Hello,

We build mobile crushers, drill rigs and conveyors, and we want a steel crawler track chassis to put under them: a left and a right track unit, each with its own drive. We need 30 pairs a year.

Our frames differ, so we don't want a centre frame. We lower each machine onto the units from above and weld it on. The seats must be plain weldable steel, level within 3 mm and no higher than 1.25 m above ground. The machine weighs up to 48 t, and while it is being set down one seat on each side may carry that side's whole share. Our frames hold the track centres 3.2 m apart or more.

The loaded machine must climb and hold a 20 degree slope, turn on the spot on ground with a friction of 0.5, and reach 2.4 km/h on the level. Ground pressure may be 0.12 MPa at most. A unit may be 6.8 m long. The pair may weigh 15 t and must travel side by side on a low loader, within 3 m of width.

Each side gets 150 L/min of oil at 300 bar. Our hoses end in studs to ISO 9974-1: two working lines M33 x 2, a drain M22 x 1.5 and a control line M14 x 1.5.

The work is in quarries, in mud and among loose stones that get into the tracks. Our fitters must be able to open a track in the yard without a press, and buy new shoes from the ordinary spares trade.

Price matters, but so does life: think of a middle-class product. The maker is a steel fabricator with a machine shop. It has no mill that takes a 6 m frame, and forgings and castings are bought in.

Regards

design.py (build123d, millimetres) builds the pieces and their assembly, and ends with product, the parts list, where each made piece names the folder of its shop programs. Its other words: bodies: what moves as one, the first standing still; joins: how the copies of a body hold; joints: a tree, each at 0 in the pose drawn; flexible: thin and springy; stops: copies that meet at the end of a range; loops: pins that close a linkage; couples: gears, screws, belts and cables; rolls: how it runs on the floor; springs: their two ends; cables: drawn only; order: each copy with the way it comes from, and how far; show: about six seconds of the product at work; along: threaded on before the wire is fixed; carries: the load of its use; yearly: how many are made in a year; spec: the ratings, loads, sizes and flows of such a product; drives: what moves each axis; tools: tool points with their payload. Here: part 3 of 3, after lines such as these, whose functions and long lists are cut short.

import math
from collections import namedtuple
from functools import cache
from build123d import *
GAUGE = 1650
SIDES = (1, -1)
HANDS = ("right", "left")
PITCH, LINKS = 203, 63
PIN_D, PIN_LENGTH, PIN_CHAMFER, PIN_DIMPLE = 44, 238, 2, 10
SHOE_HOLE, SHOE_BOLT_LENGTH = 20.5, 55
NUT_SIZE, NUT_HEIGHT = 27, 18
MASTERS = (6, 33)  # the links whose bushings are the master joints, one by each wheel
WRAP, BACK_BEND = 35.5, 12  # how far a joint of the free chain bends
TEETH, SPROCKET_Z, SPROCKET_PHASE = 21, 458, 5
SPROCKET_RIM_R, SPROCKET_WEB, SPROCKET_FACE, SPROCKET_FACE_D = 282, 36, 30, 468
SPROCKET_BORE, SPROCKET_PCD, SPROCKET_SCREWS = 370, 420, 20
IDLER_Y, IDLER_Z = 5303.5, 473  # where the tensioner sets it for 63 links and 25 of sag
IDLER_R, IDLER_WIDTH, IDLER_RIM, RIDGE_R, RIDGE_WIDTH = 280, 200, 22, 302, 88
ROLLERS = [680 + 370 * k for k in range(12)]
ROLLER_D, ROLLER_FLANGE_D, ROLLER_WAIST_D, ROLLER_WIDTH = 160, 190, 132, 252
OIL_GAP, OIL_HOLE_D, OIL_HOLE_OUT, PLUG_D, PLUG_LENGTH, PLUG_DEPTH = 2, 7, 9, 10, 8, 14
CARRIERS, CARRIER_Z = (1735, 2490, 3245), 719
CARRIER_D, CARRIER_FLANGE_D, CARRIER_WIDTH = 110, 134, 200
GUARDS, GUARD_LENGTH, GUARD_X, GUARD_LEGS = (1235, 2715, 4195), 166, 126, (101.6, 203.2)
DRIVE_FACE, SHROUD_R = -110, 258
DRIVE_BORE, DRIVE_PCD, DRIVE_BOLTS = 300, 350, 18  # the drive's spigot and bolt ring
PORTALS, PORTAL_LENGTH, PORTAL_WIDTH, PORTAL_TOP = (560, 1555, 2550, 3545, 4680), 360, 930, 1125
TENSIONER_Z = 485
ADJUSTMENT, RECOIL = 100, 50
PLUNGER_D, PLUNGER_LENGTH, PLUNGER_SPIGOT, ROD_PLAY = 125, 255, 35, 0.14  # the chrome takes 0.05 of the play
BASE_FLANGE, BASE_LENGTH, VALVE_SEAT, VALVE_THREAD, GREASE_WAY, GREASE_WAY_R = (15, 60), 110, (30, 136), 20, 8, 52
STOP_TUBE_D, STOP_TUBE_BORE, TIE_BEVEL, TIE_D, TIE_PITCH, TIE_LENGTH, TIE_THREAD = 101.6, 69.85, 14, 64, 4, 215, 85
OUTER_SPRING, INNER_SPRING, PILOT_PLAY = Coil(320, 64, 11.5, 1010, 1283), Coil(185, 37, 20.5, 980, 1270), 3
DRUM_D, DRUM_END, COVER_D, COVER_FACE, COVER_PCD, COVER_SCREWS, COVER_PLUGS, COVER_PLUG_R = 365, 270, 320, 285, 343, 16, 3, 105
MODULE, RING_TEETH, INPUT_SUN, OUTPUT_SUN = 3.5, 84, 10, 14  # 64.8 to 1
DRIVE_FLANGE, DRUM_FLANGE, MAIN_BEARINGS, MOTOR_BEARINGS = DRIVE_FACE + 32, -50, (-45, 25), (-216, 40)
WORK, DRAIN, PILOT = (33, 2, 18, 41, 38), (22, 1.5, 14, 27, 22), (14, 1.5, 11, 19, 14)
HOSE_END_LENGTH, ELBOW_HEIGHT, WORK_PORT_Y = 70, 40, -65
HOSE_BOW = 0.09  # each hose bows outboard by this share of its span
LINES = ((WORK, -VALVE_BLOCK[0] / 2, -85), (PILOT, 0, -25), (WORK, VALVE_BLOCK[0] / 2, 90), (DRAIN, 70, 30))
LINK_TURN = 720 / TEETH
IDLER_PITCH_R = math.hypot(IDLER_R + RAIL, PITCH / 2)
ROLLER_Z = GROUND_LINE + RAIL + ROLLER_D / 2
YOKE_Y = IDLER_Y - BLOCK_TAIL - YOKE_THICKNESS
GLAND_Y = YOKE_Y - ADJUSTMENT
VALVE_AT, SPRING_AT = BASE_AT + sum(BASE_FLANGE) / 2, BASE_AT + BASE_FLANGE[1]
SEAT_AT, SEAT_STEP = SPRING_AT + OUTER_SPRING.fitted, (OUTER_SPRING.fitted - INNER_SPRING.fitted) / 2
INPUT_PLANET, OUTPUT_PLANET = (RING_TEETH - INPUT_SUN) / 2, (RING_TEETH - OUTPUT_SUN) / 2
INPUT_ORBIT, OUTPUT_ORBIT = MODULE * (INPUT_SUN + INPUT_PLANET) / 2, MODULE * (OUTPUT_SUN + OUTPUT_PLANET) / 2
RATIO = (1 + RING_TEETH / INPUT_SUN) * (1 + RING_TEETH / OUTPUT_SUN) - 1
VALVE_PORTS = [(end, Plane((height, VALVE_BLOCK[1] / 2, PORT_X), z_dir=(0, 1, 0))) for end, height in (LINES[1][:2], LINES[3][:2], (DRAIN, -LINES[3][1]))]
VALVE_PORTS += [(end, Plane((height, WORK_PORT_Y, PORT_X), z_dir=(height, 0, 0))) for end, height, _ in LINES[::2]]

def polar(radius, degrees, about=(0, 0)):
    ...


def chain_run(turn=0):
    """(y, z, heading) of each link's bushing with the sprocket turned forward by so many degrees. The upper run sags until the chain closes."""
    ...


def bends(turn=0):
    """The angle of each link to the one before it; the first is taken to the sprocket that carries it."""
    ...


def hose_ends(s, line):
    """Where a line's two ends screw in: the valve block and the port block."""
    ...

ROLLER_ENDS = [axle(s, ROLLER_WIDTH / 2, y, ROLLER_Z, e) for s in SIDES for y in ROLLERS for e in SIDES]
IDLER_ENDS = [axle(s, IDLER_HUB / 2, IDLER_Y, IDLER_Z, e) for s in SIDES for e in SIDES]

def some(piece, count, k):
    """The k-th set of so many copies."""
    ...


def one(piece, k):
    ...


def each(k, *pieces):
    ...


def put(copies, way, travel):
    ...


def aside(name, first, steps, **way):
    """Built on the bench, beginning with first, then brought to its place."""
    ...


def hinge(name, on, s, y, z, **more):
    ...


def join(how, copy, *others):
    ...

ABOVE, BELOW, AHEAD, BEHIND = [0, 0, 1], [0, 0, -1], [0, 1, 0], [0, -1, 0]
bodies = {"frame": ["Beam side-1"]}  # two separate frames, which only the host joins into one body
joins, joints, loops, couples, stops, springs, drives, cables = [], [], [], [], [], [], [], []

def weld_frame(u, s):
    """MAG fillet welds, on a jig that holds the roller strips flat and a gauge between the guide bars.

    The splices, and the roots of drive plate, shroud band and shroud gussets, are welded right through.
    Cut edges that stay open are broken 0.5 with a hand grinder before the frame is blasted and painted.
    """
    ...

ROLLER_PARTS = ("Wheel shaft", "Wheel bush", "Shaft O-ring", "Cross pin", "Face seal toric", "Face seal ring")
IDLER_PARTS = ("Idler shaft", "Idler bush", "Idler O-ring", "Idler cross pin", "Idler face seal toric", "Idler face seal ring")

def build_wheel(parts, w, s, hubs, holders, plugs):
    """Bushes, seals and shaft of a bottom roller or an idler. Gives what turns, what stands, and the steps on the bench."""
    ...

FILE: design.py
def fit_rollers(u, s, hand):
    steps = []
    for k, y in enumerate(ROLLERS):
        w, name = len(ROLLERS) * u + k, f"{hand} roller {k + 1}"
        halves = some("Roller half", 2, w)
        bodies[name], _, bench = build_wheel(ROLLER_PARTS, w, s, halves, some("Roller collar", 2, w), some("Oil plug", 2, w))
        join("weld", *halves)
        hinge(name, "frame", s, y, ROLLER_Z)
        steps += [*aside(name, halves[0], [put(halves[1], [-s, 0, 0], 20), *bench], path=[[0, 0, -120]]), put(some("Collar bolt", 4, w), BELOW, 140)]
    for k, y in enumerate(CARRIERS):
        c, name, out, back = len(CARRIERS) * u + k, f"{hand} carrier roller {k + 1}", [s, 0, 0], [-s, 0, 0]
        shell, shaft, seal, plate, cap, o_ring = each(c, "Carrier shell", "Carrier shaft", "Carrier lip seal", "Thrust plate", "Carrier cap", "Cap O-ring")
        bushes, screws = some("Carrier bush", 2, c), some("Cap screw", 4, c)
        pin, plug = one("Cross pin", len(ROLLER_ENDS) + c), one("Oil plug", len(ROLLER_ENDS + IDLER_ENDS) + c)
        bodies[name] = [shell, seal, cap, o_ring, plug, *bushes, *screws]
        hinge(name, "frame", s, y, CARRIER_Z)
        join("press", shell, seal, *bushes)
        join("press", pin, shaft, one("Carrier stand", c))
        bench = [put(bushes[0], out, 100), put(bushes[1], back, 80), put(seal, back, 30), put(shaft, back, 200), put(plate, out, 50), put(some("Thrust screw", 3, c), out, 60),
                 *aside(f"{name} cap", cap, [put(o_ring, back, 20)], path=[[30 * s, 0, 0]]), put(screws, out, 40), put(plug, out, 30)]
        steps += [*aside(name, shell, bench, path=[[55 * s, 0, 0], [0, -260, 0], [0, 0, 520]]), put(pin, AHEAD, 300)]
    return steps


def fit_tensioner(u, s, hand):
    """Grease behind the plunger pushes yoke and idler into the chain; a blow drives the whole cylinder back against the spring."""
    cylinder = each(u, "Gland", "Grease barrel", "Cylinder base", "Cylinder foot", "Stop tube", "Tie rod", "Tie nut", "Grease valve", "Rod seal", "Rod bush", "Wiper")
    gland, barrel, base, foot, tube, rod, nut, valve, seal, bush, wiper = cylinder
    idler, yoke, plunger, seat, *coils = each(u, "Idler", "Yoke", "Plunger", "Spring seat", "Inner recoil spring", "Recoil spring")
    recoil, adjuster, wheel, x = f"{hand} recoil", f"{hand} adjuster", f"{hand} idler", s * GAUGE / 2
    bodies[wheel], standing, bench = build_wheel(IDLER_PARTS, u, s, [idler], some("Slide block", 2, u), some("Oil plug", 2, 2 * len(ROLLERS) + u))
    bodies[recoil], bodies[adjuster] = cylinder, [yoke, plunger, *standing, *some("Yoke bolt", 4, u)]
    join("weld", barrel, gland, base, foot)
    join("weld", tube, base, rod)
    join("press", gland, bush, wiper, seal)
    join("press", plunger, yoke)
    joints.append({"name": recoil, "type": "slide", "on": "frame", "moves": recoil, "at": [x, GLAND_Y - SEAT_AT, TENSIONER_Z], "axis": AHEAD, "range": [-RECOIL, 0]})
    # Grease shut in by the valve's check ball holds the setting, and a worn chain lets the idler out 50 further
    joints.append({"name": adjuster, "type": "slide", "on": recoil, "moves": adjuster, "at": [x, GLAND_Y, TENSIONER_Z], "axis": AHEAD, "range": [-ADJUSTMENT, 0], "holds_by": "load"})
    hinge(wheel, adjuster, s, IDLER_Y, IDLER_Z)
    foremost = min(range(LINKS), key=lambda k: abs(chain_run()[k][2] + 90))
    stops.extend({"joint": name, "at": end, "between": pair} for name, end, pair in (
        (recoil, 0, [nut, seat]), (recoil, -RECOIL, [rod, seat]),
        (adjuster, -ADJUSTMENT, [yoke, gland]), (adjuster, 0, [idler, one("Right chain link", LINKS * u + foremost)])))
    springs.extend({"copy": coil, "from": ["frame", [x, GLAND_Y - SEAT_AT + step, TENSIONER_Z]], "to": [recoil, [x, GLAND_Y - SPRING_AT - step, TENSIONER_Z]]}
                   for coil, step in zip(coils, (SEAT_STEP, 0)))
    press = [*(put(part, BEHIND, 30) for part in (barrel, base, tube, rod)), put(foot, BELOW, 50), put(seal, AHEAD, 110), put(bush, AHEAD, 90), put(wiper, AHEAD, 30),
             *(put(coil, BEHIND, OUTER_SPRING.fitted + TIE_LENGTH) for coil in coils), put(seat, BEHIND, 190), put(nut, BEHIND, 90), put(valve, [s, 0, 0], 40)]
    bench += [put(yoke, BEHIND, 30), put(some("Yoke bolt", 4, u), BEHIND, 140), put(plunger, BEHIND, 70)]
    # The plunger enters its seals on the bench, and idler and tensioner slide into the fork as one
    return aside(f"{hand} tensioner", gland, press + aside(wheel, idler, bench, path=[[0, PLUNGER_LENGTH, 0]]), path=[[0, 2200, 0]])


def fit_drive(u, s, hand):
    """The rotor is the first sun; the first carrier is the second sun; the second carrier stands still, and the drum is the ring gear of both."""
    sprocket, rotor, carrier = f"{hand} sprocket", f"{hand} motor", f"{hand} planet carrier"
    fixed = each(u, "Motor housing", "Valve block", "Swash plate", "Parking brake", "Motor shaft seal", "Ring nut", "Housing face seal", "Output carrier", "Drain plug")
    fixed += some("Motor bearing", 2, u) + some("Main bearing inner ring", 2, u)
    turning = each(u, "Drive drum", "Drum face seal", "Gearbox cover", "Cover ring")
    turning += some("Main bearing outer ring", 2, u) + some("Cover screw", COVER_SCREWS, u) + some("Gear oil plug", COVER_PLUGS, u)
    ring, first_sun, second_sun = each(u, "Drive drum", "Motor rotor", "Input carrier")
    outputs, inputs, screws = some("Output planet", 3, u), some("Input planet", 3, u), some("Sprocket screw", SPROCKET_SCREWS, u)
    bodies[sprocket], bodies[rotor], bodies[carrier] = [*turning, one("Sprocket", u), *screws], [first_sun], [second_sun]
    join("press", fixed[0], *each(u, "Swash plate", "Parking brake", "Motor shaft seal", "Output carrier"), one("Motor bearing", 2 * u + 1), *some("Main bearing inner ring", 2, u))
    join("press", fixed[1], one("Motor bearing", 2 * u))
    join("press", ring, *some("Main bearing outer ring", 2, u))
    for name in (sprocket, rotor, carrier):
        hinge(name, "frame", s, 0, SPROCKET_Z)
    first_stage = (1 + RING_TEETH / OUTPUT_SUN) * RING_TEETH / INPUT_PLANET
    for stage, planets, on, orbit, ratio in (("output", outputs, "frame", OUTPUT_ORBIT, RING_TEETH / OUTPUT_PLANET), ("input", inputs, carrier, INPUT_ORBIT, first_stage)):
        for k, planet in enumerate(planets):
            name, (down, y) = f"{hand} {stage} planet {k + 1}", polar(orbit, 120 * k)
            bodies[name] = [planet]
            hinge(name, on, s, y, SPROCKET_Z - s * down)
            couples.append({"follows": name, "drive": sprocket, "ratio": ratio, "between": [planet, ring], "unit": True})
    couples.append({"follows": carrier, "drive": f"{hand} output planet 1", "ratio": -OUTPUT_PLANET / OUTPUT_SUN, "between": [second_sun, outputs[0]], "unit": True})
    couples.append({"follows": rotor, "drive": f"{hand} input planet 1", "ratio": -RATIO / first_stage, "between": [first_sun, inputs[0]], "unit": True})
    # The torque is that of the slow gear, 77 degrees a second, before losses; the fast gear gives 34 kN m
    drives.append({"joint": sprocket, "by": [fixed[0], first_sun], "rated": 55000, "peak": 55000, "speed": 126, "brake": True})
    return [put([*fixed, *turning, first_sun, second_sun, *outputs, *inputs], [s, 0, 0], 800), put(some("Drive bolt", DRIVE_BOLTS, u), [-s, 0, 0], 240),
            put(one("Sprocket", u), [s, 0, 0], 550), put(screws, [s, 0, 0], 350)]

# The host's pump feeds each motor with 150 L/min at 300 bar through two DN25 working lines. A DN12 line drains the case, and a DN6 pilot
# line changes the displacement. The working pressure lifts the brake, so centring the host's valve, or its stop button, sets it.
# The hoses lie in the open shroud, each in a bow that lets it shorten under pressure, and end at the port block, which takes the pull of the host's lines.
# The working lines are compact spiral hose for 350 bar to SAE 100R13 with a bend radius of 150, crimped on a length jig; the others are SAE 100R17. All hoses go into the motor first.
# The port block is screwed onto them while it is held inboard of the end plate, where the studs have room to enter; then it is swung home and bolted.
def lay_hoses(u, s, hand):
    work, inboard = [each(2 * u + k, "Working hose elbow", "Working hose end") for k in range(2)], [-300 * s, 0, 0]
    ends = [work[0], some("Pilot hose end", 2, u), work[1], some("Drain hose end", 2, u)]
    steps = []
    for line, (first, _) in zip(LINES, ends):
        (motor, block), elbow = hose_ends(s, line), line[0] == WORK
        tails = [motor * (Pos(0, HOSE_END_LENGTH, ELBOW_HEIGHT) if elbow else Pos(0, 0, HOSE_END_LENGTH)), block * Pos(0, 0, HOSE_END_LENGTH)]
        start, end = (tail.position for tail in tails)
        span = end - start
        crown = start + span / 2 + Vector(s * HOSE_BOW * span.length, 0, 0)
        way = ((start, AHEAD), (crown, Vector(span.X, span.Y / 2, span.Z).normalized()), (end, AHEAD))
        cables.append({"d": line[0][-1], "finish": "black rubber", "through": [["frame", list(point), list(heading)] for point, heading in way]})
        steps.append({"put": [first], "path": [[0, 0, math.copysign(20, line[1])] if elbow else [0, 30, 0], inboard]})
    return [*steps, *aside(f"{hand} port block", one("Port block", u), [put(second, BEHIND, 30) for _, second in ends], path=[inboard]),
            {"put": some("Port bolt", 2, u), "path": [[0, -100, 0], inboard]}]


def fit_track(u, s, hand):
    """Each link is a body. The first hangs by its bushing in a gap of the sprocket, and each other on the pin before it."""
    run, names = chain_run(), [f"{hand} link {k + 1}" for k in range(LINKS)]
    plain, masters = (zip(*(some(f"{kind} {part}", count, u) for part in ("bushing", "pin"))) for kind, count in (("Chain", LINKS - len(MASTERS)), ("Master", len(MASTERS))))
    bushings, pins = zip(*(next(masters if k in MASTERS else plain) for k in range(LINKS)))
    parts = [[*each(LINKS * u + k, "Right chain link", "Left chain link"), bushings[k], pins[(k + 1) % LINKS], one("Track shoe", LINKS * u + k)] for k in range(LINKS)]
    seals, bolts, nuts = ([some(piece, count, LINKS * u + k) for k in range(LINKS)] for piece, count in (("Chain seal", 2), ("Shoe bolt", 4), ("Shoe nut", 4)))
    outward = [[0, *polar(1, heading + 90)] for _, _, heading in run]
    # The first link leaves its gap after half a turn, and ground, rollers and idler carry the chain's weight, not the sprocket
    for k, ((y, z, _), bend) in enumerate(zip(run, bends())):
        bodies[names[k]] = parts[k] + seals[k] + bolts[k] + nuts[k]
        hinge(names[k], names[k - 1] if k else f"{hand} sprocket", s, y, z, range=[-WRAP - bend, BACK_BEND - bend] if k else [-1, LINK_TURN], limp=True)
        for link, seal in zip(parts[k], seals[k]):
            join("press", link, seal, *parts[k][2:3 if k + 1 in MASTERS else 4])
    loops.append({"between": [names[-1], names[0]], "at": [s * GAUGE / 2, *run[0][:2]], "axis": [1, 0, 0]})
    # Two strands are pressed and shod on the bench. One is wrapped round the sprocket, the other threaded through the portals, and the master pins close them
    steps = []
    for m, (first, last) in enumerate(((MASTERS[1] - LINKS, MASTERS[0] - 1), (MASTERS[0], MASTERS[1] - 1)), len(MASTERS) * u):
        strand, spacers, bench = range(first, last + 1), some("Master spacer", 2, m), []
        bodies[names[last]] += spacers
        for k in strand[::-1]:
            right, left, bushing, pin, _ = parts[k]
            if k != last:
                bench += [put([pin, bushing], [1, 0, 0], PIN_LENGTH), put(seals[k][0], [1, 0, 0], 50), put(seals[k][1], [-1, 0, 0], 50)]
            bench += [put(right, [1, 0, 0], 80), put(left, [-1, 0, 0], 80)]
        bench += [put(part, [-e, 0, 0], 30) for pair in (seals[last], spacers) for part, e in zip(pair, SIDES)]
        bench += [put([nut for k in strand for nut in nuts[k][n:n + 2]], [e, 0, 0], 80) for n, e in zip((0, 2), SIDES)]
        for k in strand:
            bench += [put(parts[k][4], outward[k], 70), put(bolts[k], outward[k], 90)]
        steps += aside(f"{hand} chain to link {last + 1}", bushings[last], bench, in_place="threaded")
    steps += [put(some("Master pin", len(MASTERS), u), [-1, 0, 0], 450), put(some("Master pin circlip", len(MASTERS), u), [1, 0, 0], 200)]
    for m, k in enumerate(MASTERS, len(MASTERS) * u):
        bodies[names[k - 1]].append(one("Master pin circlip", m))
        join("snap", *each(m, "Master pin circlip", "Master pin"))
    for g, e in enumerate(SIDES * len(GUARDS), 2 * len(GUARDS) * u):
        steps += [put(one("Chain guard", g), [s * e, 0, 0], 400), {"put": some("Guard bolt", 2, g), "path": [[0, 0, -50], [350 * s * e, 0, 0]]}]
    return steps


def travelled(turn):
    """Every joint with both sprockets turned forward by so many degrees, and the lower runs standing on the ground."""
    on_ground = 3 * LINKS // 4
    way = chain_run()[on_ground][0] - chain_run(turn)[on_ground][0]
    move = {"sprocket": -turn, "idler": -math.degrees(way / IDLER_PITCH_R)}
    move |= {f"link {k + 1}": now - before for k, (now, before) in enumerate(zip(bends(turn), bends()))}
    move |= {f"roller {k + 1}": -math.degrees(2 * way / ROLLER_D) for k in range(len(ROLLERS))}
    move |= {f"carrier roller {k + 1}": -math.degrees(2 * way / CARRIER_D) for k in range(len(CARRIERS))}
    return {"roll": round(way, 2), **{f"{hand} {name}": round(value, 5) for hand in HANDS for name, value in move.items()}}


def made(material, finish, *names):
    return {name: {"folder": name.lower().replace(" ", "_"), "material": material, "finish": finish} for name in names}


def bought(what, material, finish, *threads):
    return {"bought": what, "material": material, "finish": finish, **({"threads": list(threads)} if threads else {})}


def thread(male, d, pitch, z0, z1, place=(0, 0)):
    return {"male": male, "d": d, "pitch": pitch, "from": [*place, z0], "to": [*place, z1]}


def bolt_ring(pcd, count, z0, z1, size=(20, 2.5)):
    return [thread(False, *size, z0, z1, polar(pcd / 2, 360 * k / count)) for k in range(count)]


def drive_part(kg, finish="steel", threads=()):
    return {**bought(TRAVEL_DRIVE, ALLOY, finish, *threads), "grams": 1000 * kg}


order = [step for u, s in enumerate(SIDES) for step in weld_frame(u, s)]
order += [step for u, s in enumerate(SIDES) for fit in (fit_rollers, fit_tensioner, fit_drive, lay_hoses, fit_track) for step in fit(u, s, HANDS[u])]
SHOW_STEPS, SHOW_TURN = 36, 4.5
TRAVEL_DRIVE = "hydraulic travel drive 55 kN m: piston motor 180/110 cm3, 300 bar, with planetary gearbox 64.8:1 and brake 900 N m"
PLATE, ALLOY, CARBON, BLACK = "structural steel S355", "alloy steel 42CrMo4", "steel C45", "black paint"
SEATS = some("Portal top", 2 * len(PORTALS), 0)
PAYLOAD_KG = 48000
IDLER_LOAD = 320_000  # both runs of the chain pull on the idler when the drive stalls in reverse

product = {
    "name": "Steel crawler track chassis",
    "yearly": 30,
    "pieces": {
        **made(PLATE, BLACK, "Beam side", "Fork side", "Roller strip", "Beam floor", "Cross tie", "Backing web", "Beam top", "Fork top", "Diaphragm", "Bulkhead", "Guide bar",
               "End plate", "Drive plate", "Shroud band", "Shroud gusset", "Carrier stand", "Portal gusset", "Portal shelf", "Portal leg", "Portal rib", "Portal web", "Portal top",
               "Portal soffit", "Spring hood", "Hood end", "Yoke", "Gland", "Grease barrel", "Cylinder base", "Cylinder foot", "Stop tube", "Tie rod", "Spring seat", "Port block", "Chain guard"),
        **made(ALLOY, BLACK, "Right chain link", "Left chain link", "Sprocket", "Idler", "Roller half", "Carrier shell"),
        **made(ALLOY, "blackened steel", "Chain pin", "Master pin", "Wheel shaft", "Idler shaft", "Carrier shaft"),
        **made("case-hardening steel 16MnCr5", "blackened steel", "Chain bushing", "Master bushing", "Master spacer"),
        **made(CARBON, BLACK, "Slide block", "Carrier cap"),
        **made(CARBON, "blackened steel", "Thrust plate"),
        **made(CARBON, "chrome", "Plunger"),
        **made("ductile iron", BLACK, "Roller collar"),
        **made("phosphor bronze", "phosphor bronze", "Wheel bush", "Idler bush", "Carrier bush"),
        **made("spring steel", BLACK, "Recoil spring", "Inner recoil spring"),
        "Motor housing": drive_part(73, BLACK, [*bolt_ring(DRIVE_PCD, DRIVE_BOLTS, DRIVE_FACE, DRIVE_FLANGE), thread(True, 220, 3, 85, 63)]),
        "Drive drum": drive_part(105, BLACK, bolt_ring(SPROCKET_PCD, SPROCKET_SCREWS, -SPROCKET_FACE / 2, DRUM_FLANGE)
                                 + bolt_ring(COVER_PCD, COVER_SCREWS, DRUM_END, DRUM_END - 16, (6, 1))),
        "Valve block": drive_part(30, BLACK, [{"male": False, "d": d, "pitch": pitch, "from": list(port.origin), "to": list(port.offset(-length - 5).origin)}
                                              for (d, pitch, length, _, _), port in VALVE_PORTS]),
        "Gearbox cover": drive_part(17, "#80625a paint", bolt_ring(2 * COVER_PLUG_R, 4, COVER_FACE - 4, 258, DRAIN[:2])[:COVER_PLUGS]),
        "Cover ring": drive_part(1.9, BLACK),
        "Cover screw": drive_part(0.007, "blackened steel", [thread(True, 6, 1, 0, -16)]),
        "Gear oil plug": drive_part(0.05, "#80625a paint", [thread(True, *DRAIN[:2], 0, -DRAIN[2])]),
        "Drain plug": drive_part(0.05, BLACK, [thread(True, *DRAIN[:2], 0, -DRAIN[2])]),
        "Motor rotor": drive_part(19),
        "Swash plate": drive_part(4.8),
        "Parking brake": drive_part(7),
        "Motor bearing": drive_part(0.25),
        "Motor shaft seal": drive_part(0.03, "black rubber"),
        "Main bearing inner ring": drive_part(3.5),
        "Main bearing outer ring": drive_part(4),
        "Ring nut": drive_part(2.1, threads=[thread(False, 220, 3, 63, 83)]),
        "Housing face seal": drive_part(0.9),
        "Drum face seal": drive_part(0.9),
        "Output carrier": drive_part(12.5),
        "Output planet": drive_part(4.8),
        "Input carrier": drive_part(7.9),
        "Input planet": drive_part(4.3),
        "Track shoe": {**bought("triple-grouser track shoe 600 x 11 for 203 mm pitch chain, rolled boron steel, hardened", "wear steel 450 HB", "#707173 paint"), "grams": 17_500},
        "Chain seal": bought("track pin seal 50.5 x 62 x 7.5, polyurethane", "TPU", "black rubber"),
        "Master pin circlip": {**bought("retaining ring DIN 471 44 x 1.75", "spring steel", "blackened steel"), "flexible": True},
        "Shoe bolt": bought("track bolt M20x1.5 x 55, class 12.9", ALLOY, "#707173 paint", thread(True, 20, 1.5, 0, -SHOE_BOLT_LENGTH)),
        "Shoe nut": bought("square track nut M20x1.5, class 12", ALLOY, "blackened steel", thread(False, 20, 1.5, 0, -NUT_HEIGHT)),
        "Face seal ring": bought("lapped ring of a metal face seal 92 x 116 x 32", "cast iron", "steel"),
        "Face seal toric": bought("toric 98 x 9 of a metal face seal 92 x 116 x 32", "rubber NBR", "black rubber"),
        "Idler face seal ring": bought("lapped ring of a metal face seal 114 x 138 x 32", "cast iron", "steel"),
        "Idler face seal toric": bought("toric 120 x 9 of a metal face seal 114 x 138 x 32", "rubber NBR", "black rubber"),
        "Carrier lip seal": {**bought("rotary shaft seal 50 x 72 x 8, type AS, nbr", "rubber", "black rubber"), "grams": 37.1},
        "Rod seal": bought("hydraulic rod seal 125 x 145 x 15, polyurethane u-cup with acetal anti-extrusion ring, 700 bar", "TPU", "blue plastic"),
        "Rod bush": bought("wrapped bush ISO 3547 125 x 130 x 60, bronze with PTFE lining", "phosphor bronze", "phosphor bronze"),
        "Wiper": bought("press-in rod wiper 125 x 140 x 9/12, polyurethane", "TPU", "blue plastic"),
        "Idler O-ring": {"bought": "ORING 81x3"},
        "Shaft O-ring": {"bought": "ORING 59x3"},
        "Cap O-ring": {"bought": "ORING 67x3"},
        "Idler cross pin": bought("slotted spring pin ISO 8752 16 x 140, heavy duty", "spring steel", "blackened steel"),
        "Cross pin": bought("slotted spring pin ISO 8752 12 x 90, heavy duty", "spring steel", "blackened steel"),
        "Oil plug": bought("taper screw plug DIN906 M10x1, steel, hexagon socket 5", "mild steel S235", "zinc steel", thread(True, PLUG_D, 1, 0, -PLUG_LENGTH)),
        "Tie nut": bought("self-locking hexagon nut M64x4, class 8", CARBON, "zinc steel", thread(False, TIE_D, TIE_PITCH, 0, TIE_D)),
        "Working hose elbow": bought("hydraulic hose end DN25, 90 degree elbow, swivel stud M33x2", CARBON, "blackened steel", thread(True, *WORK[:2], 0, -WORK[2])),
        "Grease valve": bought("track adjuster grease valve M16x1.5", CARBON, "zinc steel", thread(True, 16, 1.5, 0, -16)),
        **{f"{line} hose end": bought(f"hydraulic hose end {bore}, swivel stud M{size[0]}x{size[1]}", CARBON, "blackened steel", thread(True, *size[:2], 0, -size[2]))
           for line, bore, size in (("Working", "DN25", WORK), ("Drain", "DN12", DRAIN), ("Pilot", "DN6", PILOT))},
        **{name: {"bought": f"{size} 10.9 with thread lock", "finish": "blackened steel"} for name, size in (
            ("Collar bolt", "ISO4017 M20x65"), ("Guard bolt", "ISO4017 M20x50"), ("Drive bolt", "ISO4017 M20x60"), ("Yoke bolt", "ISO4017 M20x120"),
            ("Port bolt", "ISO4762 M12x80"), ("Sprocket screw", "ISO4762 M20x60"), ("Cap screw", "ISO4762 M8x20"), ("Thrust screw", "ISO4762 M8x20"))},
    },
    "bodies": bodies,
    "joins": joins,
    "joints": joints,
    "loops": loops,
    "couples": couples,
    "stops": stops,
    "springs": springs,
    "drives": drives,
    "cables": cables,
    "order": order,
    "rolls": {"along": AHEAD, "wheels": []},  # every wheel runs on the chain's rails; only the shoes meet the ground
    "carries": [{"on": SEATS, "newtons": 9.81 * PAYLOAD_KG}],
    "tools": [{"on": one("Portal top", len(PORTALS) * u + 2), "at": [s * GAUGE / 2, PORTALS[2] + PORTAL_LENGTH / 2, PORTAL_TOP], "payload_kg": PAYLOAD_KG / 2}
              for u, s in enumerate(SIDES)],
    "show": [{"move": travelled(SHOW_TURN * k), "seconds": 0.085, "steady": True} for k in (*range(1, SHOW_STEPS), *range(SHOW_STEPS, -1, -1))],
    "spec": {
        "grams": 12_000_000,
        "size": [6170, None, PORTAL_TOP],
        "use": "vehicle, outdoor",
        "loads": [{"on": "Idler-1", "newtons": IDLER_LOAD, "way": BEHIND, "at": [GAUGE / 2, IDLER_Y + IDLER_R, IDLER_Z]}, {"in": "Grease barrel-1", "bar": 400}],
        "flows": [{"of": "grease", "bar": 400, "in": [GAUGE / 2 + VALVE_SEAT[1] - VALVE_THREAD, GLAND_Y - VALVE_AT, TENSIONER_Z],
                   "out": [GAUGE / 2, YOKE_Y - PLUNGER_LENGTH - 10, TENSIONER_Z], "bore": 6}],
    },
}
